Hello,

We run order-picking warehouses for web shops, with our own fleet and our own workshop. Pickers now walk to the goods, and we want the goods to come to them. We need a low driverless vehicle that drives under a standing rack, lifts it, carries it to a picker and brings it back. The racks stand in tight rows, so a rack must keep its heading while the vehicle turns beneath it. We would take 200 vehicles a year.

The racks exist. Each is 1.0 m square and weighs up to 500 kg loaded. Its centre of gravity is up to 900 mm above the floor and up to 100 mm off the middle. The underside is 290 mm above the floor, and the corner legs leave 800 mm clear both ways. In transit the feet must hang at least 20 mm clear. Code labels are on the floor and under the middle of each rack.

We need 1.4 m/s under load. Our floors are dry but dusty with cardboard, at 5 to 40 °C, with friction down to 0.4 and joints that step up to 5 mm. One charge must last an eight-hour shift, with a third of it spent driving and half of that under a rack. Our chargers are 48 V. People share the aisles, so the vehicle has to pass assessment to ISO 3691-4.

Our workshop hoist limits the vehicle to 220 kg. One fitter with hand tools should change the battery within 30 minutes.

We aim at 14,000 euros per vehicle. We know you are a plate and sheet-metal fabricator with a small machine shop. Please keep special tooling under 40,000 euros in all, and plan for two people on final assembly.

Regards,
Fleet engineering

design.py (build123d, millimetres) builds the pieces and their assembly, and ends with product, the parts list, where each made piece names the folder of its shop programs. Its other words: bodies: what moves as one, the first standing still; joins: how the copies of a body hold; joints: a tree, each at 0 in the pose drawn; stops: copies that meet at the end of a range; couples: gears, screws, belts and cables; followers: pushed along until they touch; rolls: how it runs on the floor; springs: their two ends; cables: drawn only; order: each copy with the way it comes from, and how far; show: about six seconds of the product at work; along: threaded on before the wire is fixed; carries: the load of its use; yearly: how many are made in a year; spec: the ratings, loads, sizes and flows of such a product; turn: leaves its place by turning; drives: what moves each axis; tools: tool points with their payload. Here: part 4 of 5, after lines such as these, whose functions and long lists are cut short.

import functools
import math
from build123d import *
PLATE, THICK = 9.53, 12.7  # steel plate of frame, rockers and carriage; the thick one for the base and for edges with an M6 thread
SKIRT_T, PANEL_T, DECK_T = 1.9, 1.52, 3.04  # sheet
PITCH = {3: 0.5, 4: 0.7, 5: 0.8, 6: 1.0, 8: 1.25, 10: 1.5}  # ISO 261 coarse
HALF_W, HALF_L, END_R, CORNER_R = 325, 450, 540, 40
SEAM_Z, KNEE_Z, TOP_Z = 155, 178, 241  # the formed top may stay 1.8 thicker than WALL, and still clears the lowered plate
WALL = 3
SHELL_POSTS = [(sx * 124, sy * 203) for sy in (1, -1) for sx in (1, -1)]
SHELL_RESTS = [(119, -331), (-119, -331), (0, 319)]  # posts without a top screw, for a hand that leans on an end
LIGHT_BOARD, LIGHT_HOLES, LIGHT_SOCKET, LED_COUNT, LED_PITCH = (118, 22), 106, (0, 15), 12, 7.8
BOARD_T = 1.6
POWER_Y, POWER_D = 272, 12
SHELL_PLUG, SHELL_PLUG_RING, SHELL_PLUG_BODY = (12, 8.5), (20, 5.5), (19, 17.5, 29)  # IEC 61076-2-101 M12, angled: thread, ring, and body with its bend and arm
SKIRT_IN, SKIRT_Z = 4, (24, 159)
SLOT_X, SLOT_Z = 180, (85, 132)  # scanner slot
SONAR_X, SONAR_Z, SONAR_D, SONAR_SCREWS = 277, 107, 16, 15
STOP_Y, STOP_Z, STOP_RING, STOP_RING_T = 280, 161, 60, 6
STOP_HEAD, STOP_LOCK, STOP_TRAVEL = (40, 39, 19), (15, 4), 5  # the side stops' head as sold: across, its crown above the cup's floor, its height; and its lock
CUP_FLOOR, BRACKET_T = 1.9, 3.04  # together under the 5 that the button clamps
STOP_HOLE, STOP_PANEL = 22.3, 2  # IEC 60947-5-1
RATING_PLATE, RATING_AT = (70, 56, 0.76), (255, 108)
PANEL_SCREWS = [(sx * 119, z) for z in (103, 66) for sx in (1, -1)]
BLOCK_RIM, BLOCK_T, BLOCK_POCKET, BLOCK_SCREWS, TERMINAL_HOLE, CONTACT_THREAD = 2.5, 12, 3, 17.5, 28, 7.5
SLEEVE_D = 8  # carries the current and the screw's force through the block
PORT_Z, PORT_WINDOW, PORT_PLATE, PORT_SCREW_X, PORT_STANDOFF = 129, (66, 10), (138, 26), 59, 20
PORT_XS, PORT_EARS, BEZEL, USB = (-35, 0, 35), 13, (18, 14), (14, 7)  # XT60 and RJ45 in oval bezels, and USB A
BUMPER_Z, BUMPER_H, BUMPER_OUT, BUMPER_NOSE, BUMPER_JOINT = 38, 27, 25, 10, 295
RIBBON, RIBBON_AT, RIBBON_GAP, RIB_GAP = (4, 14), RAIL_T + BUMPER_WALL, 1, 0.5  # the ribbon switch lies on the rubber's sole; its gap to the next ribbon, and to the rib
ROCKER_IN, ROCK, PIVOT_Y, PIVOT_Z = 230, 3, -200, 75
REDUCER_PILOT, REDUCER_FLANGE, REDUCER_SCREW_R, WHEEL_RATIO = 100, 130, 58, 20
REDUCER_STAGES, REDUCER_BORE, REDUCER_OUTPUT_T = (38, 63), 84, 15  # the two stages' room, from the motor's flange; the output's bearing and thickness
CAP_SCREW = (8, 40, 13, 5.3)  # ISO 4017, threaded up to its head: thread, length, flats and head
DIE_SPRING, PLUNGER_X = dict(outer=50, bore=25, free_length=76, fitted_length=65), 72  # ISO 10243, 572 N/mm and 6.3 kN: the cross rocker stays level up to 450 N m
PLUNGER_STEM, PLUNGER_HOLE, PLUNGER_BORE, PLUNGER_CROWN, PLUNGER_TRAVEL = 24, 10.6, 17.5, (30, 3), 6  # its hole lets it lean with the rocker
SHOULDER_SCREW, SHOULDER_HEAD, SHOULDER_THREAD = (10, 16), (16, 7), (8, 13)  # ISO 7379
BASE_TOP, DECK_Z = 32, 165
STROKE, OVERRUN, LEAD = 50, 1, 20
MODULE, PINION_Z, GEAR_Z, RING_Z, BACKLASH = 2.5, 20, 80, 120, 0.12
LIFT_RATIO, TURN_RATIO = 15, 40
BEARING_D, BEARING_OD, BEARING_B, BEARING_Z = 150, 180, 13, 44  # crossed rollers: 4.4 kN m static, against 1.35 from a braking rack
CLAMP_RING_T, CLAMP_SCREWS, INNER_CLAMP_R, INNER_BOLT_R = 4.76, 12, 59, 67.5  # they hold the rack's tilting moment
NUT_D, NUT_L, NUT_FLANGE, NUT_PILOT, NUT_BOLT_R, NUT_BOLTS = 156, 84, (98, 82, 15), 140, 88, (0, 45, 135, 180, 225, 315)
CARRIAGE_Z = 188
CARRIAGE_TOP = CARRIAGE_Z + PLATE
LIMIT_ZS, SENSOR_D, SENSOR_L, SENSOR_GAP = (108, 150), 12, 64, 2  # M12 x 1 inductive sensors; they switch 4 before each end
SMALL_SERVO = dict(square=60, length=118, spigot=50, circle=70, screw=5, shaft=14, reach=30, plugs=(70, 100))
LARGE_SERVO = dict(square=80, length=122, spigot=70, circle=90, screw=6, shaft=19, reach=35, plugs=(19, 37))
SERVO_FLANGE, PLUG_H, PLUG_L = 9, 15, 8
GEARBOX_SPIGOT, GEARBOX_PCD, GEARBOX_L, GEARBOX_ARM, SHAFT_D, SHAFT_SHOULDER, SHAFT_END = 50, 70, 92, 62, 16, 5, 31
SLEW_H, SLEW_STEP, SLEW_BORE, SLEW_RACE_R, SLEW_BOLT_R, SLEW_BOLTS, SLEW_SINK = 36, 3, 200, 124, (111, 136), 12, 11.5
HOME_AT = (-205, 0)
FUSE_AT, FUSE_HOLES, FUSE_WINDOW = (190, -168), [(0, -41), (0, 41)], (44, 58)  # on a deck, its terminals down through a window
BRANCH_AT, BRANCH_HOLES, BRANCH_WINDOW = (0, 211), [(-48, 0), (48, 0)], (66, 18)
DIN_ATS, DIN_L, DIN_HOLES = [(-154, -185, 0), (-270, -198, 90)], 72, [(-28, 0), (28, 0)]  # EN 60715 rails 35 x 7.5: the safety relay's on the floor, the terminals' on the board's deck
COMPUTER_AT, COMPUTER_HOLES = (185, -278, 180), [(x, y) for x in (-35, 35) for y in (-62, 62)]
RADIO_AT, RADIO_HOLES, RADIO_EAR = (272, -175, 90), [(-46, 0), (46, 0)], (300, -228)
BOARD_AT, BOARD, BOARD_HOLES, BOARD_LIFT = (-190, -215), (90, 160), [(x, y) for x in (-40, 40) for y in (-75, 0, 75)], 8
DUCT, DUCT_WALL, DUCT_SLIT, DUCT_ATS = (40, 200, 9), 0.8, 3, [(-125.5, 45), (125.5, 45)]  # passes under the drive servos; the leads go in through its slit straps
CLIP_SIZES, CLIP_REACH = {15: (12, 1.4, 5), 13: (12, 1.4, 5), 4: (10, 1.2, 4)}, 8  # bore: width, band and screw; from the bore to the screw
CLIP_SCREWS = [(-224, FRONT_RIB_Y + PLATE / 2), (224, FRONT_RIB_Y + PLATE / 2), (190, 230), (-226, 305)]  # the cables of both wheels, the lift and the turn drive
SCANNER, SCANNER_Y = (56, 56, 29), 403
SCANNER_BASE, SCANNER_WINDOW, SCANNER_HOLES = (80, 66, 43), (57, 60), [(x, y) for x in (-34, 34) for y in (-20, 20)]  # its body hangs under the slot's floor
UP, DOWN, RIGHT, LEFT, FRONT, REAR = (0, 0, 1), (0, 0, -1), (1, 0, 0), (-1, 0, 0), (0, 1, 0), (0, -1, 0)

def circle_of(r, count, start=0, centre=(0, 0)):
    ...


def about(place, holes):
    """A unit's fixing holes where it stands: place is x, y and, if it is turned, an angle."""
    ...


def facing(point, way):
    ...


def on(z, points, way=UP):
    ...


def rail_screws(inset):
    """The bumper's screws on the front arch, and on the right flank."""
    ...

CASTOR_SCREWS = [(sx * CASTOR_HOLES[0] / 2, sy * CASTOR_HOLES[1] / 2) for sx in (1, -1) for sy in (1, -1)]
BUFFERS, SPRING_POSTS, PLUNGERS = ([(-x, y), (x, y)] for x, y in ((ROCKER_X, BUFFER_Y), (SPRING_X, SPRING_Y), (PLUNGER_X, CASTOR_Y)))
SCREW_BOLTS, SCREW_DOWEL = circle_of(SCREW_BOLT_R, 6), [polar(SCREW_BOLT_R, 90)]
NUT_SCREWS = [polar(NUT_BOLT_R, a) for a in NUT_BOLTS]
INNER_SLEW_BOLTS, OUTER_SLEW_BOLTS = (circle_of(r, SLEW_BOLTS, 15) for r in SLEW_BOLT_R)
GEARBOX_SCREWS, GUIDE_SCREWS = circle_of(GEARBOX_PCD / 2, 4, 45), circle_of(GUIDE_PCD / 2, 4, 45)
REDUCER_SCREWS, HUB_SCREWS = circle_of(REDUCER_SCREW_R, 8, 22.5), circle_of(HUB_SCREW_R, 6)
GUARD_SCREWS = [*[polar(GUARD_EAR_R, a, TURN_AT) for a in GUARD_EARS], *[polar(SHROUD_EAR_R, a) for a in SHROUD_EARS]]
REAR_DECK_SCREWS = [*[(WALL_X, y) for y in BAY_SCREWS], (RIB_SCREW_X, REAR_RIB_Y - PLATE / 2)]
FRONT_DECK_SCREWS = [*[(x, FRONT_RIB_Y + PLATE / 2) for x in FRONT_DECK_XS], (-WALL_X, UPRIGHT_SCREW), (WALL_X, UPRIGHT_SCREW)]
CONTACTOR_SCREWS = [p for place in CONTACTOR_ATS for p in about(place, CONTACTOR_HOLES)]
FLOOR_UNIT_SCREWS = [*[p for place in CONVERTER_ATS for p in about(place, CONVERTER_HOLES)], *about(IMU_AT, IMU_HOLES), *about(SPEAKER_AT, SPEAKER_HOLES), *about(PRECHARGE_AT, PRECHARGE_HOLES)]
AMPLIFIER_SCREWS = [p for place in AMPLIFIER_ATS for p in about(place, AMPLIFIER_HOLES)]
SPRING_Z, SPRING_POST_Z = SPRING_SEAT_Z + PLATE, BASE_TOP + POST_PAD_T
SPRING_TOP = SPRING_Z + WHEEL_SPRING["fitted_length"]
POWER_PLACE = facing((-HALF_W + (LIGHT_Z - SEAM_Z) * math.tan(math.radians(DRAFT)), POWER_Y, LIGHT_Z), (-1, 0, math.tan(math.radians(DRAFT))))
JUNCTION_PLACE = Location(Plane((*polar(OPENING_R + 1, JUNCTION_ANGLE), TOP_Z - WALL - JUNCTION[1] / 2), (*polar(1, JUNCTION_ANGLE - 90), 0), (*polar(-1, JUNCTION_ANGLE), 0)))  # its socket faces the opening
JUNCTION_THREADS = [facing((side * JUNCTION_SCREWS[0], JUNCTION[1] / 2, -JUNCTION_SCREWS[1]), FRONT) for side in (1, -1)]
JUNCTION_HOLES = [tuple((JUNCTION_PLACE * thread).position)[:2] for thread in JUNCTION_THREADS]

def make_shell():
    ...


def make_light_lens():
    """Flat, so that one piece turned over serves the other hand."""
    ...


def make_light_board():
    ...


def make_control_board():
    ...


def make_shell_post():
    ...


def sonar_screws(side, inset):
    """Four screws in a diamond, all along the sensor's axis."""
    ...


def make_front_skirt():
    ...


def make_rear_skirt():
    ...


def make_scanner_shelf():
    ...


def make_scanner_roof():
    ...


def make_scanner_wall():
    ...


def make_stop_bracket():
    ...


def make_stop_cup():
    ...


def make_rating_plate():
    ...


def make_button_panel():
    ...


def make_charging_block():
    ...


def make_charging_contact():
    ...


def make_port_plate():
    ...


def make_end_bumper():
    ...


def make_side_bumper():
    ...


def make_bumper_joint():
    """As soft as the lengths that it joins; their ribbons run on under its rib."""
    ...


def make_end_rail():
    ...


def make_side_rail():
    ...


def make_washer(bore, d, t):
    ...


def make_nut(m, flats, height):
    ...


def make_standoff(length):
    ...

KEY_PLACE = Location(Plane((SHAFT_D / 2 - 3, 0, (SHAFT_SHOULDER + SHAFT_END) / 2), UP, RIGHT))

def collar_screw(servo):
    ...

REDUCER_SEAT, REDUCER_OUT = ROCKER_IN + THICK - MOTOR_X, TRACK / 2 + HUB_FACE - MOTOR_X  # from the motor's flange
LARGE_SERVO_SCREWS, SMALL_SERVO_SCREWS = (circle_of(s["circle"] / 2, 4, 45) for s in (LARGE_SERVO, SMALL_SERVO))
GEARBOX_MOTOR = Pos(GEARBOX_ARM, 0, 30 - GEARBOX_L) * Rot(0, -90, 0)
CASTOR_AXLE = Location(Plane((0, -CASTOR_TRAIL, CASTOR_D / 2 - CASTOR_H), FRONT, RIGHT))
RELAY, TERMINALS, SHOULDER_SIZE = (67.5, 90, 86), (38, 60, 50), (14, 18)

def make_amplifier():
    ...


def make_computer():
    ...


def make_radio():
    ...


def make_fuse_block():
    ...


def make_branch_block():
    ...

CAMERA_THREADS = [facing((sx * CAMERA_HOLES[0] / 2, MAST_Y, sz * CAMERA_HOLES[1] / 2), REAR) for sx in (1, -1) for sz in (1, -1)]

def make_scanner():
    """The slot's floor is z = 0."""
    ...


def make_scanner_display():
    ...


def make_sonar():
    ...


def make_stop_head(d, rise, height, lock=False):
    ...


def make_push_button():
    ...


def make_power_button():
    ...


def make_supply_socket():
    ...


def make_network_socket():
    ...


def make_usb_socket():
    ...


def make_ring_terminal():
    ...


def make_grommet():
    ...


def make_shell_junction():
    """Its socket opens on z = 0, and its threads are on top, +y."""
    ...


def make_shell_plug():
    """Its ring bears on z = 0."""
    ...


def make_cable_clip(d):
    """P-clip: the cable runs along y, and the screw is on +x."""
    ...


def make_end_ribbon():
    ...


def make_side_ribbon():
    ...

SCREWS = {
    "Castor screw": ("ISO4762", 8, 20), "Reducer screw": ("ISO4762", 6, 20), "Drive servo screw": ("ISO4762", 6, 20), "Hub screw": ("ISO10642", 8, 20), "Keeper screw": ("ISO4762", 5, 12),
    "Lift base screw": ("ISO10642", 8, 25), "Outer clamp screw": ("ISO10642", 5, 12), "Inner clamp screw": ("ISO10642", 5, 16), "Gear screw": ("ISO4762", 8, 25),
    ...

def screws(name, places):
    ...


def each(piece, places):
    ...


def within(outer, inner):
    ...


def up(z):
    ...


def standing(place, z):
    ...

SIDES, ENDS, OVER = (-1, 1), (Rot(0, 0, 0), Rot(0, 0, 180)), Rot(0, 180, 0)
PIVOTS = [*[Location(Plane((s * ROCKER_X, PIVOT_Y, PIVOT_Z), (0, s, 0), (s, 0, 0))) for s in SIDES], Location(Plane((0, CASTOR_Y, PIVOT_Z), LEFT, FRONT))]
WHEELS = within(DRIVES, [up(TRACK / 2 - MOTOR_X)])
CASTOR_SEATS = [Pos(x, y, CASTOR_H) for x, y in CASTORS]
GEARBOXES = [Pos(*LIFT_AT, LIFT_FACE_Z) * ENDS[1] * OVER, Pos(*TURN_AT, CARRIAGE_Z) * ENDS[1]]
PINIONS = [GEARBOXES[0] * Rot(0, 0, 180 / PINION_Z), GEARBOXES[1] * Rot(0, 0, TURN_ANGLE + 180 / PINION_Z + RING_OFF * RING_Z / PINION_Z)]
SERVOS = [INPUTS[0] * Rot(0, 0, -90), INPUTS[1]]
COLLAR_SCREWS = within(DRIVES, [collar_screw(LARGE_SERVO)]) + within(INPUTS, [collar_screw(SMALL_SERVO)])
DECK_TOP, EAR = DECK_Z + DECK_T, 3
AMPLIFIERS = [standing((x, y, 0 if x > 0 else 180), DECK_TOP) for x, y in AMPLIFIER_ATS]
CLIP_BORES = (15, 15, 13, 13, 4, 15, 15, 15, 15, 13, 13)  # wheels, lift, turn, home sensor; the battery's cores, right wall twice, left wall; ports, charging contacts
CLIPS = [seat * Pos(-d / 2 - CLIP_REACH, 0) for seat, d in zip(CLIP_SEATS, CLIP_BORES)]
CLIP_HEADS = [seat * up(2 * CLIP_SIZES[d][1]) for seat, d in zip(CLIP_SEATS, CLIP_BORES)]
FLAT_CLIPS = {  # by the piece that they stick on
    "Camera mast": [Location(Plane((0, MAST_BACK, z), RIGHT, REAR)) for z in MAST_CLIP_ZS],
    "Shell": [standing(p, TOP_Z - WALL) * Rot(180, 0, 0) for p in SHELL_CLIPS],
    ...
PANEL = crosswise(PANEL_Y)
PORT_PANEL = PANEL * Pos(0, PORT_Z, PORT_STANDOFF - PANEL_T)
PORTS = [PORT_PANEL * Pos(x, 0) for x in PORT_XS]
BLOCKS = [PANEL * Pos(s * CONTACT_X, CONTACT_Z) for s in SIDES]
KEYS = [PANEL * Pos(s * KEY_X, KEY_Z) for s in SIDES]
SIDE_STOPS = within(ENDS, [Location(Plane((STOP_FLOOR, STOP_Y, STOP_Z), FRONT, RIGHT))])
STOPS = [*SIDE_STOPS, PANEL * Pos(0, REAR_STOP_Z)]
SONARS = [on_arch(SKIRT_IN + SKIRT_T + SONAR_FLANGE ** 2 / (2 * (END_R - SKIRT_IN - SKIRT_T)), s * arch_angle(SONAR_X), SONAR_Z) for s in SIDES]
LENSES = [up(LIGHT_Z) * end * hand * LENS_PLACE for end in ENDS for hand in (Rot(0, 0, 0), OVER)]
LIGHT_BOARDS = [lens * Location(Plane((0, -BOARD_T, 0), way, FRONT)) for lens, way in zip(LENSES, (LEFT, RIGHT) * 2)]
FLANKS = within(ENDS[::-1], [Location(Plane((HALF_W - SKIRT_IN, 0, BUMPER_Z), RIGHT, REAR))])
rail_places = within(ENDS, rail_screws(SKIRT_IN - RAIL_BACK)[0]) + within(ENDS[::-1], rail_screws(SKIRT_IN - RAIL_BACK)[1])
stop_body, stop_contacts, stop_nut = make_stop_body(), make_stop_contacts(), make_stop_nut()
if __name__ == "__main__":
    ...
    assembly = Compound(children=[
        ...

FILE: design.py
        *screws("Deck screw", on(DECK_TOP, REAR_DECK_SCREWS + [(-x, y) for x, y in REAR_DECK_SCREWS[:2]] + FRONT_DECK_SCREWS) + CLIP_HEADS[4:5]),  # Deck screw
        *each(make_cable_clip(CLIP_BORES[0]), CLIPS[:2] + CLIPS[5:9]),  # Cable clip
        *each(make_cable_clip(CLIP_BORES[2]), CLIPS[2:4]),  # Turn cable clip
        CLIPS[4] * make_cable_clip(CLIP_BORES[4]),  # Sensor lead clip-1
        *each(make_cable_clip(CLIP_BORES[9]), CLIPS[9:]),  # Panel cable clip
        *screws("Clip screw", CLIP_HEADS[:4] + CLIP_HEADS[5:]),  # Clip screw
        *each(make_nut(5, 8, 4.7), on(DECK_Z, CLIP_SCREWS[2:], DOWN)),  # Clip nut
        *each(make_shell_post(), on(DECK_TOP, SHELL_POSTS + SHELL_RESTS)),  # Shell post
        *screws("Shell post screw", on(DECK_Z, SHELL_POSTS + SHELL_RESTS, DOWN)),  # Shell post screw
        standing(FUSE_AT, DECK_TOP) * make_fuse_block(),  # Fuse block-1
        standing(BRANCH_AT, DECK_TOP) * make_branch_block(),  # Branch fuse block-1
        *screws("Fuse block screw", on(DECK_TOP + EAR, about(FUSE_AT, FUSE_HOLES) + about(BRANCH_AT, BRANCH_HOLES))),  # Fuse block screw
        *each(make_amplifier(), AMPLIFIERS),  # Servo amplifier
        standing(COMPUTER_AT, DECK_TOP) * make_computer(),  # Computer-1
        standing(RADIO_AT, DECK_TOP) * make_radio(),  # Radio-1
        *screws("Deck unit screw", on(DECK_TOP + EAR, about(COMPUTER_AT, COMPUTER_HOLES) + about(RADIO_AT, RADIO_HOLES) + AMPLIFIER_SCREWS)),  # Deck unit screw
        *each(make_standoff(BOARD_LIFT), on(DECK_TOP, about(BOARD_AT, BOARD_HOLES))),  # Board standoff
        standing(BOARD_AT, DECK_TOP + BOARD_LIFT) * make_control_board(),  # Control board-1
        *screws("Board screw", on(DECK_TOP + BOARD_LIFT + BOARD_T, about(BOARD_AT, BOARD_HOLES))),  # Board screw

        PANEL * make_button_panel(),  # Button panel-1
        *screws("Panel screw", within([PANEL], on(0, PANEL_SCREWS[:2]))),  # Panel screw
        *screws("Lower panel screw", within([PANEL], on(0, PANEL_SCREWS[2:]))),  # Lower panel screw
        *each(make_charging_block(), BLOCKS),  # Charging block
        *screws("Block screw", within(BLOCKS, on(-PANEL_T, [(s * BLOCK_SCREWS, 0) for s in SIDES], DOWN))),  # Block screw
        *each(make_charging_contact(), within(BLOCKS, [up(BLOCK_T - BLOCK_POCKET)])),  # Charging contact
        *each(make_washer(5.3, SLEEVE_D, BLOCK_T - BLOCK_POCKET), BLOCKS),  # Contact sleeve
        *each(make_ring_terminal(), within(BLOCKS, [OVER])),  # Ring terminal
        *each(make_washer(5.3, 10, 0.5), within(BLOCKS, [OVER * up(1)])),  # Contact washer
        *screws("Contact screw", within(BLOCKS, [OVER * up(1.5)])),  # Contact screw
        *each(make_push_button(), KEYS),  # Push button
        *each(make_nut(16, 19, 3), within(KEYS, [OVER * up(PANEL_T)])),  # Push button nut
        *each(make_standoff(PORT_STANDOFF), [PANEL * Pos(s * PORT_SCREW_X, PORT_Z, -PANEL_T) for s in SIDES]),  # Port standoff
        PORT_PANEL * make_port_plate(),  # Port plate-1
        PORTS[0] * make_supply_socket(),  # Supply socket-1
        PORTS[1] * make_network_socket(),  # Network socket-1
        PORTS[2] * make_usb_socket(),  # USB socket-1
        *screws("Port screw", within([PORT_PANEL], on(SKIRT_T, [(x + s * PORT_EARS, 0) for x in PORT_XS for s in SIDES] + [(s * PORT_SCREW_X, 0) for s in SIDES]))),  # Port screw
        *each(stop_body, SIDE_STOPS),  # Side stop body
        *each(make_stop_head(*STOP_HEAD, lock=True), SIDE_STOPS),  # Side stop head
        *each(stop_nut, within(SIDE_STOPS, [up(STOP_PANEL - CUP_FLOOR - BRACKET_T)])),  # Side stop nut
        *each(stop_contacts, SIDE_STOPS),  # Side stop contacts
        STOPS[2] * stop_body,  # Rear stop body-1
        STOPS[2] * make_stop_head(30, 29, 12),  # Rear stop head-1
        STOPS[2] * up(STOP_PANEL - PANEL_T) * stop_nut,  # Rear stop nut-1
        STOPS[2] * stop_contacts,  # Rear stop contacts-1

        make_front_skirt(),  # Front skirt-1
        ENDS[1] * make_rear_skirt(),  # Rear skirt-1
        up(SLOT_Z[0] - SKIRT_T) * make_scanner_shelf(),  # Scanner shelf-1
        up(SLOT_Z[1]) * make_scanner_roof(),  # Scanner roof-1
        up(SLOT_Z[0]) * make_scanner_wall(),  # Scanner wall-1
        *each(make_stop_bracket(), within(ENDS, [Pos(0, STOP_Y)])),  # Stop bracket
        *each(make_stop_cup(), SIDE_STOPS),  # Stop cup
        Pos(0, SCANNER_Y, SLOT_Z[0]) * make_scanner(),  # Laser scanner-1
        Location(Plane((0, SCANNER_Y + SCANNER[1] / 2, SLOT_Z[0] + 19), LEFT, FRONT)) * make_scanner_display(),  # Scanner display-1
        *screws("Scanner screw", on(SLOT_Z[0], about((0, SCANNER_Y), SCANNER_HOLES))),  # Scanner screw
        *each(make_sonar(), SONARS),  # Ultrasonic sensor
        *screws("Sonar screw", [p * up(-0.13 * (k % 2 == 0)) for s in SIDES for k, p in enumerate(sonar_screws(s, SKIRT_IN))]),  # Sonar screw
        Location(Plane((SKIRT_IN - HALF_W, *RATING_AT), REAR, LEFT)) * make_rating_plate(),  # Rating plate-1
        *each(make_grommet(), within(ENDS, [facing((HALF_W - SKIRT_IN, BUMPER_JOINT, BUMPER_Z), RIGHT)])),  # Grommet
        *each(make_end_rail(), within(ENDS, [up(BUMPER_Z)])),  # End rail
        *each(make_side_rail(), FLANKS),  # Side rail
        *screws("Rail screw", rail_places),  # Rail screw
        *each(make_end_ribbon(), within(ENDS, [up(BUMPER_Z)])),  # End ribbon switch
        *each(make_side_ribbon(), within(FLANKS, [Rot(0, 90, 0) * up(RIBBON_AT)])),  # Side ribbon switch
        *each(make_end_bumper(), within(ENDS, [up(BUMPER_Z)])),  # End bumper
        *each(make_side_bumper(), FLANKS),  # Side bumper
        *each(make_bumper_joint(), within(FLANKS, [up(s * BUMPER_JOINT) for s in SIDES])),  # Bumper joint

        make_shell(),  # Shell-1
        *each(make_washer(5.3, 10, 1), on(TOP_Z, SHELL_POSTS)),  # Shell washer
        *screws("Shell screw", on(TOP_Z + 1, SHELL_POSTS)),  # Shell screw
        *each(make_light_lens(), LENSES),  # Light lens
        *each(make_light_board(), LIGHT_BOARDS),  # Light board
        *screws("Light screw", within(LIGHT_BOARDS, on(0, [(s * LIGHT_HOLES / 2, 0) for s in SIDES], DOWN))),  # Light screw
        POWER_PLACE * make_power_button(),  # Power button-1
        POWER_PLACE * OVER * up(WALL) * make_nut(POWER_D, 14, 2.5),  # Power button nut-1
        JUNCTION_PLACE * make_shell_junction(),  # Shell junction-1
        *screws("Junction screw", on(TOP_Z, JUNCTION_HOLES)),  # Junction screw
        JUNCTION_PLACE * make_shell_plug(),  # Shell plug-1
    ])


def copies(name, first, last=None):
    """Name-1 to Name-first, or Name-first to Name-last."""
    return [f"{name}-{k}" for k in (range(first, last + 1) if last else range(1, first + 1))]


def share(name, k, count):
    """The k-th unit's copies, where each unit has so many."""
    return copies(name, (k - 1) * count + 1, k * count)


def clips_on(seat):
    """The adhesive clips on that piece."""
    seats = [name for name, places in FLAT_CLIPS.items() for _ in places]
    return [f"Adhesive clip-{k}" for k, name in enumerate(seats, 1) if name == seat]


def put(names, way=None, travel=30):
    names = [names] if isinstance(names, str) else names
    return {"put": names, "from": [round(v, 4) for v in way], "travel": travel} if way else {"put": names}


def out_of(place):
    return tuple(Plane(place).z_dir)


def back(way):
    return tuple(-v for v in way)


def group(name, steps, way, travel):
    return [{"group": name, "steps": steps}, put("@" + name, way, travel)]


def made(name, material, finish, **more):
    return {name: {"folder": name.lower().replace(" ", "_"), "material": material, "finish": finish, **more}}


def bought(name, finish, material, grams, threads=(), **more):
    return {"bought": name, "finish": finish, "material": material, "grams": grams, **({"threads": list(threads)} if threads else {}), **more}


def female(places, m, deep, pitch=None):
    return [{"male": False, "d": m, "pitch": pitch or PITCH[m], "from": list(p.position), "to": list((p * up(-deep)).position)} for p in places]


def male(m, pitch, z0, z1):
    return [{"male": True, "d": m, "pitch": pitch, "from": [0, 0, z0], "to": [0, 0, z1]}]


def collar_thread(servo):
    return female([collar_screw(servo) * up(-4.75)], 4, 10)


STEEL, FRAME_PAINT, BLACK, ZINC = "mild steel S235", "dark grey paint", "#141517 paint", "zinc steel"
CASTOR = "twin-wheel swivel castor 75 x 25, polyurethane, height 100, 400 kg"
REDUCER = "two-stage planetary hub gearbox 20:1, 78 long, 100 N m, 8 kN, sealed"
DRIVE_SERVO = "servo motor 80 mm, 48 V 750 W, 3000 rpm, 2.39 N m, with spring brake and 2500-line encoder"
SERVO = "servo motor 60 mm, 48 V 400 W, 3000 rpm, 1.27 N m, with spring brake and absolute encoder"
BEARING = "sealed crossed roller bearing RB15013UU, 150 x 180 x 13"
BALL_SCREW = "hollow ball screw 120 x 20, bore 70, with flanged four-point nut and wipers"  # its gothic-arch tracks take the rack's tilt, as a slewing ring's do
SLEWING = "four-point slewing ring bearing, bore 200, hardened outer teeth module 2.5 x 120, lip seals, two dowel holes a ring"
SCANNER_NAME = "safety laser scanner 24 V 4 W, type 3, PL d, 3 m range, eight switched sets of protective and warning fields, two safety outputs and network, with status display"
KEY_NAME, POWER_NAME = "square push button 16 mm, momentary, white, 24 V 3 A", "lit push button 12 mm, latching, blue, 24 V 2 A"


def gearbox(which, ratio):
    name = f"right-angle planetary gearbox 60 mm, {ratio}:1, 40 N m, shaft 16 in taper rollers for 3 kN"
    holes = female(on(0, GEARBOX_SCREWS), 5, 12) + female([GEARBOX_MOTOR * p for p in on(0, SMALL_SERVO_SCREWS, DOWN)], 5, 13)
    return {f"{which} gearbox case": bought(name, "#8f959b paint", "aluminium", 1200, holes), f"{which} gearbox input": bought(name, "steel", "steel", 160, collar_thread(SMALL_SERVO)),
            f"{which} gearbox output": bought(name, "ground steel", "steel", 440, female(on(SHAFT_END, [(0, 0)]), 5, 14))}


def stop_button(which, head, grams):
    name = f"emergency stop button 22 mm, {head}, 2 NC"
    return {f"{which} stop body": bought(name, "chrome", "zinc", 30, male(22, 1.5, -13, -0.5)), f"{which} stop head": bought(name, "#b3141e plastic", "PA6", grams),
            f"{which} stop nut": bought(name, "grey plastic", "PA6", 4, female([up(-STOP_PANEL)], 22, 6, 1.5)), f"{which} stop contacts": bought(name, "grey plastic", "PA6", 28)}


FRAME = ["Base plate", "Front rib", "Panel wall", "Battery wall", "Stringer", "Left post pad", "Right post pad", "Pivot lug", "Lug brace", "Motor stand", "Skirt lug"]
pieces = {
    **{k: v for name in FRAME + ["Pivot boss", "Castor pad", "Gusset", "Spring seat"] for k, v in made(name, STEEL, FRAME_PAINT).items()},
    **made("Side rocker", "structural steel S355", FRAME_PAINT), **made("Cross rocker", "structural steel S355", FRAME_PAINT),
    **made("Wheel spring", "spring steel", "blackened steel"), **made("Spring post", "free-cutting steel 11SMnPb30", ZINC), **made("Spring cap", STEEL, ZINC),
    **made("Plunger", "steel C45", "blackened steel"),
    **made("Rear rib", STEEL, FRAME_PAINT, threads=female(on(PLATE, [(0, z) for z in LIMIT_ZS]), SENSOR_D, PLATE, 1)),
    **made("Pivot pin", "steel C45", "ground steel"), **made("Keeper", STEEL, ZINC),
    **made("Wheel hub", "aluminium 6061-T6", "aluminium"),
    **made("Tyre", "TPU", "#2b2b2b rubber"),
    **made("Lift base", "steel C45", "blackened steel"), **made("Outer clamp ring", STEEL, ZINC), **made("Inner clamp ring", STEEL, ZINC),
    **made("Lift gear", "alloy steel 42CrMo4", "steel"), **made("Pinion", "case-hardening steel 16MnCr5", "steel"),
    **made("Pinion washer", "free-cutting steel 11SMnPb30", ZINC), **made("Stop washer", "free-cutting steel 11SMnPb30", ZINC),
    **made("Motor plate", STEEL, "blackened steel"), **made("Carriage", STEEL, "blackened steel", threads=female(on(PLATE, [HOME_AT]), SENSOR_D, PLATE, 1)),
    **made("Post foot", "aluminium 6061-T6", "aluminium"), **made("Guide post", "bearing steel 100Cr6", "ground steel"), **made("Guide ring", STEEL, ZINC),
    **made("Pinion guard", "ABS", "black plastic"), **made("Spacer ring", "aluminium 6061-T6", "black anodised aluminium"),
    **made("Top plate", "aluminium 6061-T6", "#66686f paint"), **made("Grip pad", "rubber NBR", "#1d1d1f rubber"),
    **made("Window gasket", "rubber EPDM", "black rubber"), **made("Window retainer", "steel DC01", BLACK),
    **made("Camera mast", "aluminium 5052-H32", "black anodised aluminium"), **made("Camera plate", "aluminium 6061-T6", "black anodised aluminium"),
    **made("Floor window", "acrylic", "clear"), **made("Shell post", "aluminium 6061-T6", "aluminium"),
    **{k: v for name in ("Computer deck", "Board deck", "Amplifier deck") for k, v in made(name, "aluminium 5052-H32", "aluminium").items()},
    **made("Control board", "FR4", "green"), **made("Light board", "FR4", "white"),
    **{k: v for name in ("Button panel", "Port plate", "Front skirt", "Rear skirt", "Scanner shelf", "Scanner roof", "Scanner wall") for k, v in made(name, "steel DC01", BLACK).items()},
    **made("Stop bracket", STEEL, BLACK),
    **made("Charging block", "acetal (POM)", "black plastic"), **made("Charging contact", "copper", "nickel"),
    **made("Stop cup", "acetal (POM)", "#e8c20c plastic"), **made("Rating plate", "aluminium 5052-H32", "aluminium"),
    **made("End rail", "aluminium 6061-T6", "aluminium"), **made("Side rail", "aluminium 6061-T6", "aluminium"),
    **made("End bumper", "rubber EPDM", "#161616 rubber"), **made("Side bumper", "rubber EPDM", "#161616 rubber"), **made("Bumper joint", "rubber EPDM", "#161616 rubber"),
    **made("Shell", "ABS", "#1848a8 paint"), **made("Light lens", "acrylic", "#b9ffc4 plastic"),

    **{name: {"bought": f"{standard} M{m}x{length}"} for name, (standard, m, length) in SCREWS.items()},
    "Lower panel screw": {"bought": "ISO7380 M4x10", "finish": "blackened steel"}, "Table screw": {"bought": "ISO10642 M8x45", "finish": "#66686f paint"},
    "Pad screw": {"bought": "ISO7380 M4x8", "finish": "blackened steel"},
    "Dowel": {"bought": "ISO2338 6x16"}, "Table dowel": {"bought": "ISO2338 6x28"},  # m6 in H7, captive between two blind holes
    "Camera dowel": {"bought": "ISO2338 4x10"}, "Hoist plug": {"bought": "ISO4026 M10x10", "finish": "#66686f paint"},
    "Lift diamond pin": bought("locating pin, shank 6 p6 x 8, diamond head 5.95 x 8, hardened steel", "ground steel", "steel", 2.7),
    "Mast diamond pin": bought("locating pin, shank 4 p6 x 5, diamond head 3.95 x 5, hardened steel", "ground steel", "steel", 0.8),
    "Sensor nut": {"bought": "ISO4035 M12x1"}, "Shell washer": {"bought": "ISO7089 M5"}, "Contact washer": {"bought": "DIN137 M5"}, "Clip nut": {"bought": "ISO4032 M5"},
    "Parallel key": bought("parallel key DIN6885 B 5 x 5 x 25, steel C45", "steel", "steel", 5),
    "Board standoff": bought("brass standoff M3, 8 long, with stud", "brass", "brass", 2, male(3, 0.5, -6, 0) + female([up(BOARD_LIFT)], 3, 6)),
    "Port standoff": bought("brass standoff M3, 20 long, with stud", "brass", "brass", 4, male(3, 0.5, -6, 0) + female([up(PORT_STANDOFF)], 3, 6)),
    "Rubber buffer": bought("rubber buffer 20 x 15, one stud M6 x 9", "black rubber", "rubber", 14, male(6, 1, -9, 0)),
    "Spring cap screw": {"bought": f"ISO4017 M{CAP_SCREW[0]}x{CAP_SCREW[1]}"},
    "Die spring": bought("die spring ISO 10243, 50 x 76 free, extra heavy, 572 N/mm", "yellow paint", "spring steel", 560),
    "Shoulder screw": bought("shoulder screw 10 x 16, M8, ISO 7379, 12.9", "blackened steel", "alloy steel 12.9", 24, male(8, 1.25, -SHOULDER_THREAD[1], 0)),
    "Plunger shim": bought("shim ring 10 x 16 x 0.5, steel, DIN 988", "steel", "steel strip, cold rolled", 0.5),
    "Pivot bush": bought("flanged composite bush 25 x 28 x 21.5, flange 35", "bronze", "steel lined with bronze and PTFE", 25),
    "Linear ball bush": bought("flanged linear ball bush LMF20UU", "ground steel", "bearing steel", 180),
    "Castor plate": bought(CASTOR, ZINC, "steel", 650, female(on(0, CASTOR_SCREWS), 8, 11)), "Castor fork": bought(CASTOR, ZINC, "steel", 360),
    "Castor wheel": bought(CASTOR, "#3a3a3a rubber", "polyurethane on steel", 650),
    "Wheel reducer case": bought(REDUCER, "#8f959b paint", "steel", 3500, female(on(0, LARGE_SERVO_SCREWS, DOWN), 6, 14) + female(on(REDUCER_SEAT, REDUCER_SCREWS, DOWN), 6, 12)),
    "Wheel reducer input": bought(REDUCER, "steel", "steel", 290, collar_thread(LARGE_SERVO)),
    "Wheel reducer output": bought(REDUCER, "ground steel", "steel", 740, female(on(0, HUB_SCREWS), 8, REDUCER_OUTPUT_T - 1)),
    "Drive servo": bought(DRIVE_SERVO, "black paint", "aluminium and steel", 2600), "Drive servo shaft": bought(DRIVE_SERVO, "ground steel", "steel", 300),
    "Servo": bought(SERVO, "black paint", "aluminium and steel", 1500), "Servo shaft": bought(SERVO, "ground steel", "steel", 150),
    **gearbox("Lift", LIFT_RATIO), **gearbox("Turn", TURN_RATIO),
    "Lift bearing outer ring": bought(BEARING, "ground steel", "bearing steel", 340), "Lift bearing inner ring": bought(BEARING, "ground steel", "bearing steel", 340),
    "Ball screw": bought(BALL_SCREW, "ground steel", "bearing steel", 8600, female(on(0, SCREW_BOLTS, DOWN), 8, 15)),
    "Ball nut": bought(BALL_SCREW, "ground steel", "bearing steel", 6300, female(on(0, NUT_SCREWS), 8, NUT_FLANGE[2])),
    "Slewing inner ring": bought(SLEWING, "steel", "bearing steel", 4200), "Slewing gear ring": bought(SLEWING, "steel", "bearing steel", 5000, female(on(SLEW_H, OUTER_SLEW_BOLTS), 8, SLEW_H - SLEW_STEP)),
    "Window": bought("toughened glass disc 150 x 4", "clear", "glass", 177),
    "Battery": bought("lithium iron phosphate battery 48 V 30 Ah, 60 A, 160 A peak, with protection board, switch input, shunt and thermistors", "#2c2f33 paint", "steel", 16000),
    "Fuse block": bought("fuse block 58 V with return bar: 60 A drives, 40 A charger, 15 A socket, 2 x 5 A converters", "black plastic", "PBT", 130),
    "Branch fuse block": bought("fused distribution block 58 V 100 A: 2 x 30 A and 2 x 15 A, two more bars of 4 x 2 A for logic and brakes, six signal ways", "black plastic", "PBT", 110),
    "Precharge unit": bought("precharge unit 48 V: resistor 22 ohm 25 W and relay, coil 24 V", "black plastic", "PBT", 60),
    "Contactor": bought("sealed DC contactor 48 V 100 A, 300 A for 10 s, coil 24 V, with mirror contact", "black plastic", "PBT", 200),
    "Converter 12 V": bought("DC converter 48 V to 12 V, 60 W", "aluminium", "aluminium", 260), "Converter 24 V": bought("DC converter 48 V to 24 V, 150 W", "aluminium", "aluminium", 280),
    "Servo amplifier": bought("servo amplifier 48 V, 25 A, 60 A peak, CANopen, with separate 24 V inputs for logic and brake, quick-stop input, encoder feed-through and safe torque off",
                              "#30343a paint", "aluminium", 380),
    "Computer": bought("fanless navigation computer 12 V 15 W, with powered network ports", "aluminium", "aluminium", 620), "Radio": bought("wireless client 12 V 3 W with two antennas", "black plastic", "ABS", 130),
    "Inertial sensor": bought("inertial sensor 5 V, CAN", "#c25a14 paint", "aluminium", 45),
    "Speaker": bought("loudspeaker 52 square, 8 ohm 5 W", "black paint", "steel", 90),
    "Din rail": bought(f"top-hat rail 35 x 7.5, {DIN_L} long", ZINC, "steel", 25),
    "Safety relay": bought("configurable safety relay 24 V, PL e, with speed monitor for two encoders: 16 inputs, four 8k2 inputs, ten outputs, two force-guided contacts 6 A",
                           "yellow plastic", "PA6", 450),
    "Wiring duct": bought("self-adhesive flat wiring duct 40 x 9, 200 long, with slit straps", "grey plastic", "PVC", 18),
    "Terminal blocks": bought("rail terminal blocks 24 V 20 A, with breakers of 4, 2, 2 and 2 A", "grey plastic", "PA6", 90),
    "Code reader": bought("code-reading camera 12 V 3 W with LED ring", "black paint", "aluminium", 110, female(CAMERA_THREADS, 3, 7)),
    "Inductive sensor": bought("inductive sensor M12 x 1, 4 mm, 24 V", "nickel", "brass", 30, male(SENSOR_D, 1, -SENSOR_L, 0)),
    "Laser scanner": bought(SCANNER_NAME, "black plastic", "PC", 480, female(on(-SKIRT_T, SCANNER_HOLES), 3, 8)), "Scanner display": bought(SCANNER_NAME, "#ff2a10 plastic", "PC", 1),
    "Ultrasonic sensor": bought("ultrasonic sensor 24 V with round flange", "black plastic", "PBT", 25, female(on(0, circle_of(SONAR_SCREWS, 4)), 3, 6)),
    **stop_button("Side", "40 mm head, key release", 26), **stop_button("Rear", "low 30 mm head, twist release", 14),
    "Push button": bought(KEY_NAME, "white plastic", "PC", 12, male(16, 1, -14, 0)), "Push button nut": bought(KEY_NAME, "black plastic", "PA6", 1, female([up(3)], 16, 3, 1)),
    "Power button": bought(POWER_NAME, "#58a8ff plastic", "PC", 8, male(POWER_D, 0.75, -14, 0)), "Power button nut": bought(POWER_NAME, "nickel", "brass", 1, female([up(2.5)], POWER_D, 2.5, 0.75)),
    **{name: bought(f"{kind} panel socket with screw ears", "nickel", "PVC", grams, female(on(0, [(-PORT_EARS, 0), (PORT_EARS, 0)]), 3, 6))
       for name, kind, grams in (("Supply socket", "XT60 48 V 30 A", 14), ("Network socket", "RJ45", 12), ("USB socket", "USB A", 9))},
    "Adhesive clip": bought("self-adhesive nylon cable clip, for 13 x 4.4", "black plastic", "PA6", 0.7),
    "Contact sleeve": bought("round brass spacer M5 x 9, plain, outside 8", "tin", "brass", 2),
    "Grommet": bought("rubber grommet for a 12 mm hole, 12 x 8, 2 mm panel", "black rubber", "rubber", 1, flexible=True),
    **{name: bought(f"nylon P-clip {d} mm, {CLIP_SIZES[d][0]} wide, M{CLIP_SIZES[d][2]}, black", "black plastic", "PA6", grams)
       for name, d, grams in (("Cable clip", 15, 1.6), ("Turn cable clip", 13, 1.4), ("Panel cable clip", 13, 1.4), ("Sensor lead clip", 4, 0.5))},
    "Snap bushing": bought("nylon snap bushing for a 38.1 mm hole, bore 32, 3.2 mm panel", "black plastic", "PA6", 4),
    "Shell junction": bought("passive junction box with an M12 A socket, 8 pins, 30 V, 2 A, and five moulded leads", "black plastic", "PBT", 50,
                             female(JUNCTION_THREADS, 4, 9) + female([Pos()], SHELL_PLUG[0], SHELL_PLUG[1] + 1, 1)),
    "Shell plug": bought("angled M12 A plug moulded on its lead, 8 poles, 30 V, 2 A", "black plastic", "TPU and brass", 23, male(SHELL_PLUG[0], 1, -SHELL_PLUG[1], 0)),
    "Ring terminal": bought("flag ring terminal M5, 6 mm2", "tin", "copper", 4),
    "End ribbon switch": bought("safety ribbon switch 14 x 4, 810 long, 24 V, 8k2", "yellow rubber", "TPE", 59),
    "Side ribbon switch": bought("safety ribbon switch 14 x 4, 589 long, 24 V, 8k2", "yellow rubber", "TPE", 43),
}

NAMES = {1: "left", 2: "right"}
CASTOR_NAMES = {1: "rear left", 2: "rear right", 3: "front left", 4: "front right"}
AXES = {1: "lift", 2: "turn"}
STOP_PARTS = {"front stop": "Side stop {}-1", "side stop": "Side stop {}-2", "rear stop": "Rear stop {}-1"}


def castor_seat(k):
    return [f"Castor pad-{k}", f"Castor plate-{k}", *share("Castor screw", k, 4)]


def rocker_pivot(k):
    return [f"Pivot boss-{k}", *share("Pivot bush", k, 2)]


def gearbox_parts(k):
    return [f"{AXES[k].title()} gearbox {part}-1" for part in ("case", "input", "output")]


bodies = {
    "frame": ["Base plate-1"],
    **{f"{side} rocker": [f"Side rocker-{k}", f"Gusset-{k}", f"Spring seat-{k}", *rocker_pivot(k), *castor_seat(k), f"Wheel reducer case-{k}", *share("Reducer screw", k, 8),
                          f"Drive servo-{k}", *share("Drive servo screw", k, 4)] for k, side in NAMES.items()},
    "cross rocker": ["Cross rocker-1", *rocker_pivot(3), *castor_seat(3), *castor_seat(4)],
    **{f"{side} plunger": [f"Plunger-{k}", f"Plunger shim-{k}"] for k, side in NAMES.items()},
    **{f"{side} wheel": [f"Wheel reducer output-{k}", f"Wheel hub-{k}", f"Tyre-{k}", *share("Hub screw", k, 6)] for k, side in NAMES.items()},
    **{f"{side} rotor": [f"Drive servo shaft-{k}", f"Wheel reducer input-{k}", f"Collar screw-{k}"] for k, side in NAMES.items()},
    **{f"{name} fork": [f"Castor fork-{k}"] for k, name in CASTOR_NAMES.items()},
    **{f"{name} castor": [f"Castor wheel-{k}"] for k, name in CASTOR_NAMES.items()},
    "lift screw": ["Lift gear-1", "Ball screw-1", "Lift bearing inner ring-1", "Inner clamp ring-1", "Lift diamond pin-1", *copies("Inner clamp screw", CLAMP_SCREWS), *copies("Gear screw", 6)],
    **{f"{axis} pinion": [gearbox_parts(k)[2], f"Parallel key-{k}", f"Pinion-{k}", f"Pinion washer-{k}", f"Pinion screw-{k}"] for k, axis in AXES.items()},
    **{f"{axis} rotor": [gearbox_parts(k)[1], f"Servo shaft-{k}", f"Collar screw-{k + 2}"] for k, axis in AXES.items()},
    "carriage": ["Carriage-1", "Ball nut-1", *copies("Carriage screw", 6), *copies("Linear ball bush", 4), *copies("Guide ring", 4), *copies("Guide screw", 16), "Turn gearbox case-1",
                 *share("Gearbox screw", 2, 4), "Servo-2", *share("Servo screw", 2, 4), "Slewing inner ring-1", *copies("Dowel", 5, 6), *copies("Slewing screw", SLEW_BOLTS), "Pinion guard-1",
                 *copies("Guard screw", len(GUARD_SCREWS)), "Inductive sensor-3", "Sensor nut-3"],
    "table": ["Top plate-1", "Slewing gear ring-1", "Spacer ring-1", *copies("Table screw", SLEW_BOLTS), *copies("Grip pad", 4), *copies("Pad screw", 8), "Window-1", *copies("Window gasket", 2),
              "Window retainer-1", *copies("Retainer screw", 4), "Home screw-1", *copies("Table dowel", 2), *copies("Hoist plug", 4)],
    **{name: [part.format("head")] for name, part in STOP_PARTS.items()},
}

POST_PADS = ["Left post pad-1", "Right post pad-1"]

joins = [
    *[[name, "Base plate-1", "weld"] for name in ["Front rib-1", "Rear rib-1", "Panel wall-1", *copies("Battery wall", 2), *copies("Stringer", 2), *POST_PADS, *copies("Pivot lug", 6),
                                                  "Lug brace-1", *copies("Motor stand", 2), *copies("Skirt lug", 16)]],  # MIG fillets, and plugs in the slots and the pads
    *[[name, "Rear rib-1", "weld"] for name in [*copies("Battery wall", 2), *POST_PADS]], *[["Lug brace-1", name, "weld"] for name in ("Front rib-1", "Pivot lug-5")],
    *[[name, "Front rib-1", "weld"] for name in [*copies("Stringer", 2), *POST_PADS]], *[[name, "Panel wall-1", "weld"] for name in copies("Battery wall", 2)],
    *[[f"{part}-{k}", f"Side rocker-{k}", "weld"] for k in NAMES for part in ("Pivot boss", "Castor pad", "Gusset", "Spring seat")],
    *[[f"Gusset-{k}", f"Castor pad-{k}", "weld"] for k in NAMES],
    *[[name, "Cross rocker-1", "weld"] for name in ("Pivot boss-3", "Castor pad-3", "Castor pad-4")],
    *[[bush, f"Pivot boss-{k}", "press"] for k in (1, 2, 3) for bush in share("Pivot bush", k, 2)],
    *[[f"Tyre-{k}", f"Wheel hub-{k}", "overmould"] for k in NAMES],
    *[[f"Drive servo shaft-{k}", f"Wheel reducer input-{k}", "clamp"] for k in NAMES],
    *[[f"Servo shaft-{k}", gearbox_parts(k)[1], "clamp"] for k in AXES],
    *[[name, "Top plate-1", "glue"] for name in [*copies("Grip pad", 4), "Window gasket-2"]], ["Window-1", "Window gasket-2", "glue"],  # the upper gasket has adhesive on both faces
    *[[name, "Front skirt-1", "weld"] for name in ("Scanner shelf-1", "Scanner roof-1", "Stop bracket-1")], ["Stop bracket-2", "Rear skirt-1", "weld"],  # TIG stitches from inside
    *[["Scanner wall-1", name, "weld"] for name in ("Scanner shelf-1", "Scanner roof-1")],
    ["Camera dowel-1", "Base plate-1", "press"], *[[name, "Camera plate-1", "press"] for name in ("Camera dowel-2", "Mast diamond pin-1")], ["Floor window-1", "Camera plate-1", "glue"],
    ["Lift diamond pin-1", "Lift gear-1", "press"],
    *[[name, f"{seat}-1", "glue"] for seat in FLAT_CLIPS for name in clips_on(seat)],
    ["Rating plate-1", "Front skirt-1", "glue"], *[[name, "Base plate-1", "glue"] for name in copies("Wiring duct", 2)], ["Wiring duct-3", "Rear rib-1", "glue"],
    *[[f"{where} {part}-{k}", f"{where} {seat}-{k}", how] for where in ("End", "Side") for part, seat, how in (("ribbon switch", "bumper", "glue"), ("bumper", "rail", "snap")) for k in (1, 2)],
    *[[f"Grommet-{k}", f"{end} skirt-1", "snap"] for k, end in enumerate(("Front", "Rear"), 1)],
    *[[name, f"Side bumper-{k}", "glue"] for k in (1, 2) for name in share("Bumper joint", k, 2)],
    *[[name, "Shell-1", "glue"] for name in copies("Light lens", 4)],
    ["Safety relay-1", "Din rail-1", "snap"], ["Terminal blocks-1", "Din rail-2", "snap"],
    ["Snap bushing-1", "Computer deck-1", "snap"], *[[name, "Board deck-1", "snap"] for name in copies("Snap bushing", 2, 4)],
]


def hinge(name, on_body, place, axis, moves=None, **more):
    return {"name": name, "type": "hinge", "on": on_body, "moves": moves or name, "at": list(place.position), "axis": list(axis), **more}


ROCKERS = {1: "left rocker", 2: "right rocker", 3: "cross rocker"}
joints = [
    *[hinge(name, "frame", PIVOTS[k - 1], FRONT if k == 3 else RIGHT, range=[-ROCK, ROCK], holds_by="load") for k, name in ROCKERS.items()],
    *[{"name": f"{side} plunger", "type": "slide", "on": "frame", "moves": f"{side} plunger", "at": [*PLUNGERS[k - 1], BASE_TOP + SHOULDER_SCREW[1]], "axis": UP, "range": [-PLUNGER_TRAVEL, 0]}
      for k, side in NAMES.items()],
    *[hinge(f"{side} {part}", f"{side} rocker", WHEELS[k - 1], LEFT) for k, side in NAMES.items() for part in ("wheel", "rotor")],
    *[hinge(f"{name} fork", ROCKERS[min(k, 3)], CASTOR_SEATS[k - 1], UP) for k, name in CASTOR_NAMES.items()],
    *[hinge(f"{name} castor", f"{name} fork", CASTOR_SEATS[k - 1] * CASTOR_AXLE, LEFT) for k, name in CASTOR_NAMES.items()],
    {"name": "lift", "type": "slide", "on": "frame", "moves": "carriage", "at": [0, 0, CARRIAGE_Z], "axis": UP, "range": [-OVERRUN, STROKE + OVERRUN]},
    hinge("lift screw", "frame", up(BEARING_Z + BEARING_B / 2), UP),
    hinge("turn", "carriage", up(CARRIAGE_TOP + SLEW_H / 2), UP, "table"),
    *[hinge(f"{axis} pinion", carrier, GEARBOXES[k - 1], UP) for (k, axis), carrier in zip(AXES.items(), ("frame", "carriage"))],
    *[hinge(f"{axis} rotor", carrier, SERVOS[k - 1], RIGHT) for (k, axis), carrier in zip(AXES.items(), ("frame", "carriage"))],
    *[{"name": name, "type": "slide", "on": "frame", "moves": name, "at": list(place.position), "axis": back(out_of(place)), "range": [0, STOP_TRAVEL], "holds_by": [part.format("head"), part.format("body")]}
      for (name, part), place in zip(STOP_PARTS.items(), STOPS)],
]

stops = [
    *[{"joint": ROCKERS[k], "at": at, "between": [f"{a}-{k}", f"{b}-{k}"]} for k in NAMES for at, a, b in ((-ROCK, "Side rocker", "Rubber buffer"), (ROCK, "Spring seat", "Spring post"))],
    *[{"joint": f"{side} plunger", "at": at, "between": pair} for k, side in NAMES.items()
      for at, pair in ((-PLUNGER_TRAVEL, [f"Plunger-{k}", "Base plate-1"]), (0, [f"Plunger shim-{k}", f"Shoulder screw-{k}"]))],
    *[{"joint": "cross rocker", "at": at, "between": ["Cross rocker-1", buffer]} for at, buffer in zip((-ROCK, ROCK), copies("Rubber buffer", 3, 4))],
    {"joint": "lift", "at": -OVERRUN, "between": ["Linear ball bush-1", "Post foot-1"]}, {"joint": "lift", "at": STROKE + OVERRUN, "between": ["Carriage-1", "Stop washer-1"]},
]

followers = [{"joint": f"{side} plunger", "between": [f"Plunger-{k}", "Cross rocker-1"], "toward": 1} for k, side in NAMES.items()]

springs = [
    *[{"copy": f"Wheel spring-{k}", "from": [ROCKERS[k], [*p, SPRING_Z]], "to": ["frame", [*p, SPRING_TOP]]} for k, p in enumerate(SPRING_POSTS, 1)],
    *[{"copy": f"Die spring-{k}", "from": ["frame", [*p, BASE_TOP]], "to": [f"{NAMES[k]} plunger", [*p, BASE_TOP + DIE_SPRING["fitted_length"]]]} for k, p in enumerate(PLUNGERS, 1)],
]

couples = [
    *[{"follows": f"{side} rotor", "drive": f"{side} wheel", "ratio": WHEEL_RATIO, "between": [f"Wheel reducer input-{k}", f"Wheel reducer output-{k}"], "unit": True} for k, side in NAMES.items()],
    {"follows": "lift screw", "drive": "lift", "ratio": -360 / LEAD, "between": ["Ball screw-1", "Ball nut-1"], "unit": True},
    {"follows": "lift pinion", "drive": "lift screw", "ratio": -GEAR_Z / PINION_Z, "between": ["Pinion-1", "Lift gear-1"]},
    {"follows": "turn pinion", "drive": "turn", "ratio": -RING_Z / PINION_Z, "between": ["Pinion-2", "Slewing gear ring-1"]},
    *[{"follows": f"{axis} rotor", "drive": f"{axis} pinion", "ratio": ratio, "between": gearbox_parts(k)[1:], "unit": True} for (k, axis), ratio in zip(AXES.items(), (LIFT_RATIO, TURN_RATIO))],
]

drives = [
    # 2.39 N m x 20 x 0.94; the peak is nearly three times that
    *[{"joint": f"{side} wheel", "by": [f"Drive servo-{k}", f"Drive servo shaft-{k}"], "rated": 45, "peak": 130, "speed": 900, "brake": True} for k, side in NAMES.items()],
    # 1.27 N m x 60 on a lead of 20, at 0.78 in all; the amplifier holds the motor to its rated current, which the stops and the bearing's clamps bear
    {"joint": "lift", "by": ["Servo-1", "Servo shaft-1"], "rated": 18000, "peak": 18000, "speed": 16.6, "brake": True},
    # the gearbox's 40 N m, 64 at the peak, x 6 x 0.92
    {"joint": "turn", "by": ["Servo-2", "Servo shaft-2"], "rated": 220, "peak": 350, "speed": 60, "brake": True},
]


def castor_steps(k):
    return [put([f"Castor {part}-{k}" for part in ("plate", "fork", "wheel")], DOWN), put(share("Castor screw", k, 4), UP)]


def bush_steps(k):
    way = out_of(PIVOTS[k - 1])
    return [put(bush, w) for bush, w in zip(share("Pivot bush", k, 2), (back(way), way))]


def pin_steps(k):
    way = out_of(PIVOTS[k - 1])
    return [put(f"Pivot pin-{k}", way, 100), put(f"Keeper-{k}", UP), put(share("Keeper screw", k, 2), way, 15)]


def collar_step(k):
    return put(f"Collar screw-{k}", out_of(COLLAR_SCREWS[k - 1]), 80)


def side_rocker_steps(k):
    outward = out_of(PIVOTS[k - 1])
    inward = back(outward)
    wheel = group(f"{NAMES[k]} wheel", [put(f"Wheel hub-{k}"), {"put": [f"Tyre-{k}"], "in_place": "poured"}], outward, 70)
    steps = [put(f"Side rocker-{k}"), put(f"Pivot boss-{k}", outward, 50), put(f"Castor pad-{k}", inward), put(f"Gusset-{k}", UP), put(f"Spring seat-{k}", inward),
             *bush_steps(k), *castor_steps(k),
             put([f"Wheel reducer {part}-{k}" for part in ("case", "input", "output")], outward), put(share("Reducer screw", k, 8), inward),
             put([f"Drive servo-{k}", f"Drive servo shaft-{k}"], inward, 45), put(share("Drive servo screw", k, 4), inward), collar_step(k),
             *wheel, put(share("Hub screw", k, 6), outward)]
    return [*group(ROCKERS[k], steps, UP, 200), *pin_steps(k), put(f"Spring post-{k}", UP, 130), put(f"Spring post screw-{k}", DOWN, 40), put(f"Wheel spring-{k}", UP, 110),
            put(f"Spring cap-{k}", UP), put(f"Spring cap screw-{k}", UP, 50)]


def gearbox_steps(k):
    way = out_of(GEARBOXES[k - 1])
    return [put(gearbox_parts(k), back(way), 45), put(share("Gearbox screw", k, 4), way), put(f"Parallel key-{k}", out_of(PINIONS[k - 1] * KEY_PLACE), 8), put(f"Pinion-{k}", way, 35),
            put(f"Pinion washer-{k}", way), put(f"Pinion screw-{k}", way)]


def servo_steps(k):
    way = back(out_of(SERVOS[k - 1]))
    return [put([f"Servo-{k}", f"Servo shaft-{k}"], way, 34), put(share("Servo screw", k, 4), way, 22), collar_step(k + 2)]


def stop_steps(name):
    part, way = STOP_PARTS[name], out_of(STOPS[list(STOP_PARTS).index(name)])
    return [put([part.format("body"), part.format("head")], way, 60), put(part.format("nut"), back(way), 15), put(part.format("contacts"), back(way), 15)]


def deck_steps(name, post, rest):
    return group(name.lower(), [put(f"{name}-1"), put([f"Shell post-{k}" for k in post], UP), put([f"Shell post screw-{k}" for k in post], DOWN), *rest], UP, 80)


def light_steps(k):
    x, y, _ = way = back(out_of(LIGHT_BOARDS[k - 1]))
    return [put(f"Light lens-{k}", (math.copysign(0.8, x), math.copysign(0.6, y), 0)), put(f"Light board-{k}", way), put(share("Light screw", k, 2), way)]


def ribbon_step(where, k):
    """A ribbon is drawn through its tube from one end, on a wire."""
    name = f"{where} ribbon switch-{k}"
    return put(name, FRONT, 2 * BUMPER_JOINT) if where == "Side" else {"put": [name], "in_place": "threaded"}


def skirt_stop_steps(k):
    way = out_of(SIDE_STOPS[k - 1])
    return [put(f"Stop cup-{k}", way, 50), *stop_steps(list(STOP_PARTS)[k - 1])]


order = [
    put("Base plate-1"), put(["Front rib-1", "Rear rib-1", "Panel wall-1"], UP), put([*copies("Battery wall", 2), *copies("Stringer", 2)], UP, 150),
    put(copies("Pivot lug", 6), UP, 150), put([*POST_PADS, "Lug brace-1", *copies("Motor stand", 2), *copies("Skirt lug", 16)], UP, 150),
    put(copies("Dowel", 4), UP), put("Camera dowel-1", DOWN), put(copies("Rubber buffer", 4), UP), put(copies("Cable clip", 2), UP), put(copies("Clip screw", 2), UP),
    put(["Wiring duct-3", *clips_on("Rear rib")], REAR), put(clips_on("Base plate"), UP), put([*copies("Panel cable clip", 2), *clips_on("Panel wall")], FRONT), put(copies("Clip screw", 9, 10), FRONT),
    put(copies("Cable clip", 3, 5), RIGHT), put(copies("Clip screw", 5, 7), RIGHT), put("Cable clip-6", LEFT), put("Clip screw-8", LEFT),  # the bay's leads go in with their clips
    put([*copies("Contactor", 2), "Precharge unit-1", "Converter 12 V-1", "Converter 24 V-1", "Inertial sensor-1", "Speaker-1", "Din rail-1", *copies("Wiring duct", 2)], UP, 140),
    put([*copies("Switchgear screw", len(CONTACTOR_SCREWS)), *copies("Floor unit screw", len(FLOOR_UNIT_SCREWS)), *copies("Din rail screw", 2)], UP),
    put("Safety relay-1", UP, 140),  # the long leads are laid in the ducts now, before the rockers cover them
    *side_rocker_steps(1), *side_rocker_steps(2),
    *[put(copies(name, 2), UP, 140) for name in ("Die spring", "Plunger", "Plunger shim", "Shoulder screw")],
    *group("cross rocker", [put("Cross rocker-1"), put("Pivot boss-3", FRONT, 50), put(["Castor pad-3", "Castor pad-4"], DOWN), *bush_steps(3), *castor_steps(3), *castor_steps(4)], UP, 200), *pin_steps(3),
    *group("lift unit", [
        put("Lift base-1"), put([f"Lift bearing {part}-1" for part in ("outer ring", "inner ring")], UP), put("Outer clamp ring-1", UP), put(copies("Outer clamp screw", CLAMP_SCREWS), UP),
        *group("screw", [put("Lift gear-1"), put("Lift diamond pin-1", UP), put(["Ball screw-1", "Ball nut-1"], UP), put(copies("Gear screw", 6), DOWN)], UP, 40),
        put("Inner clamp ring-1", DOWN), put(copies("Inner clamp screw", CLAMP_SCREWS), DOWN)], UP, 220),
    put(copies("Lift base screw", 6), DOWN), put(copies("Inductive sensor", 2), REAR, 50), put(copies("Sensor nut", 2), REAR),
    *group("camera unit", [
        put("Camera plate-1"), put(["Floor window-1", "Camera dowel-2", "Mast diamond pin-1"], UP), put("Camera mast-1", UP), put(copies("Mast screw", 2), UP),
        put(copies("Code reader", 2), FRONT), put([*copies("Camera screw", 8), *clips_on("Camera mast")], REAR)], DOWN, 230),
    put(copies("Camera plate screw", 4), DOWN),
    *group("lift drive", [put("Motor plate-1"), *gearbox_steps(1)], UP, 200), put(copies("Motor plate screw", 4), UP), *servo_steps(1),
    put(copies("Post foot", 4), UP, 140), put(copies("Guide post", 4), UP, 60), put(copies("Post screw", 4), DOWN, 110),
    *group("button panel", [
        put("Button panel-1"), put(copies("Charging block", 2), REAR), put(copies("Block screw", 4), FRONT), put(copies("Charging contact", 2), REAR),
        *[put(copies(name, 2), FRONT) for name in ("Contact sleeve", "Ring terminal", "Contact washer", "Contact screw")],
        put(copies("Push button", 2), REAR), put(copies("Push button nut", 2), FRONT), *stop_steps("rear stop")], REAR, 70),
    put([*copies("Panel screw", 2), *copies("Lower panel screw", 2), *copies("Port standoff", 2)], REAR),
    *group("ports", [put("Port plate-1"), put(["Supply socket-1", "Network socket-1", "USB socket-1"], FRONT), put(copies("Port screw", 6), REAR)], REAR, 40), put(copies("Port screw", 7, 8), REAR),
    *deck_steps("Computer deck", [3, 5], [put(["Snap bushing-1", "Computer-1", "Radio-1", "Fuse block-1"], UP), put([*copies("Deck unit screw", 6), *copies("Fuse block screw", 2)], UP)]),
    *deck_steps("Board deck", [4, 6], [put([*copies("Snap bushing", 2, 4), *copies("Board standoff", 6), "Din rail-2"], UP), put("Control board-1", UP),
                                       put([*copies("Board screw", 6), *copies("Din rail screw", 3, 4)], UP), put("Terminal blocks-1", UP), put(clips_on("Board deck"), DOWN)]),
    *deck_steps("Amplifier deck", [1, 2, 7], [put([*copies("Servo amplifier", 4), "Branch fuse block-1"], UP), put([*copies("Deck unit screw", 7, 22), *copies("Fuse block screw", 3, 4)], UP),
                                              put(copies("Turn cable clip", 2), UP), put(copies("Clip screw", 3, 4), UP), put([*copies("Clip nut", 2), *clips_on("Amplifier deck")], DOWN)]),
    put("Sensor lead clip-1", UP), put(copies("Deck screw", 11), UP),
    *group("carriage", [
        put("Carriage-1"), put(copies("Linear ball bush", 4), DOWN), put(copies("Guide ring", 4), DOWN, 40),
        put(copies("Guide screw", 16)[::2], UP),  # left slack, so that the bushes float
        *gearbox_steps(2), *servo_steps(2), put("Inductive sensor-3", UP), put("Sensor nut-3", UP, 55),
        *group("slewing ring", [put(["Slewing inner ring-1", "Slewing gear ring-1"]), put(copies("Dowel", 5, 6), DOWN)], UP, 50), put(copies("Slewing screw", SLEW_BOLTS), UP, 45)], UP, 160),
    put(copies("Carriage screw", 6), UP, 60), put(copies("Guide screw", 16)[1::2], UP, 45),  # all sixteen are tightened with the bushes on their posts
    put("Pinion guard-1", UP, 50), put(copies("Guard screw", len(GUARD_SCREWS)), UP, 45), put(copies("Stop washer", 4), UP), put(copies("Stop screw", 4), UP),
    *group("front skirt", [
        put("Front skirt-1"), put("Scanner shelf-1", REAR, 90), put("Scanner wall-1", REAR, 90), put("Scanner roof-1", UP), put("Stop bracket-1", LEFT), put("Grommet-1", RIGHT), *skirt_stop_steps(1),
        put(["Laser scanner-1", "Scanner display-1"], DOWN, 110), put(copies("Scanner screw", 4), UP, 60), put("Rating plate-1", LEFT), put(clips_on("Front skirt"), RIGHT),
        *[step for k, place in enumerate(SONARS, 1) for step in (put(f"Ultrasonic sensor-{k}", back(out_of(place))), put(share("Sonar screw", k, 4), out_of(place)))]], FRONT, 460),
    *group("rear skirt", [put("Rear skirt-1"), put("Stop bracket-2", RIGHT), put("Grommet-2", LEFT), *skirt_stop_steps(2)], REAR, 460),
    *[put(f"{name}-{k}", way, 180) for name, ways in (("End rail", (FRONT, REAR)), ("Side rail", (LEFT, RIGHT))) for k, way in enumerate(ways, 1)],
    *[put(f"Rail screw-{k}", out_of(place)) for k, place in enumerate(within(ENDS, rail_screws(0)[0]), 1)], put(copies("Rail screw", 9, 12), LEFT), put(copies("Rail screw", 13, 16), RIGHT),
    *[step for where, ways in (("End", (FRONT, REAR)), ("Side", (LEFT, RIGHT))) for k, way in enumerate(ways, 1)
      for step in group(f"{where.lower()} bumper {k}", [put(f"{where} bumper-{k}"), ribbon_step(where, k)], way, 180)],
    put(share("Bumper joint", 1, 2), LEFT), put(share("Bumper joint", 2, 2), RIGHT),
    put("Battery-1", UP, 220), put(copies("Battery screw", 4), UP, 210),
    *group("shell", [
        put("Shell-1"), put("Power button-1", out_of(POWER_PLACE)), put("Power button nut-1", back(out_of(POWER_PLACE))), put([*clips_on("Shell"), "Shell junction-1"], DOWN),
        put(copies("Junction screw", 2), UP), *[step for k in (1, 2, 3, 4) for step in light_steps(k)]], UP, 200),
    put(copies("Shell washer", 4), UP), put(copies("Shell screw", 4), UP), put("Shell plug-1", out_of(JUNCTION_PLACE), 15),  # by hand, through the opening
    put(copies("Table dowel", 2), UP), put("Spacer ring-1", UP),
    *group("top plate", [
        put("Top plate-1"), put("Window gasket-2", DOWN), put("Window-1", DOWN), put("Window gasket-1", DOWN), put("Window retainer-1", DOWN), put([*copies("Retainer screw", 4), "Home screw-1"], DOWN),
        put(copies("Grip pad", 4), UP), put([*copies("Pad screw", 8), *copies("Hoist plug", 4)], UP)], UP, 40),
    put(copies("Table screw", SLEW_BOLTS), UP, 60),
]


# The harness. Each end is a place whose z points out of the plug or terminal

def plugs_of(place, plugs):
    return {name: place * facing(point, way) * up(PLUG_L) for name, (point, way, _) in plugs.items()}


def tail(place, length):
    return place * up(-length) * OVER


def servo_plugs(place, servo):
    return {name: place * facing((0, -servo["square"] / 2 - PLUG_H, -z), REAR) for name, z in zip(("motor", "encoder"), servo["plugs"])}


def rail_terminals(rail, size, pitch, *rows):
    """The terminals on a module's two shoulders."""
    return {name: rail * Pos(pitch * (k - (len(row) - 1) / 2), end * (size[1] - SHOULDER_SIZE[0]) / 2, size[2] - SHOULDER_SIZE[1])
            for end, row in zip(SIDES, rows) for k, name in enumerate(row)}


def lane(side, aside, way=FRONT):
    """A cable's run through the left or the right duct, so far outward from its middle."""
    x, y = DUCT_ATS[side]
    return [facing((x + SIDES[side] * aside, y + end * way[1] * DUCT[1] / 2, BASE_TOP + DUCT[2] / 2), way) for end in SIDES]
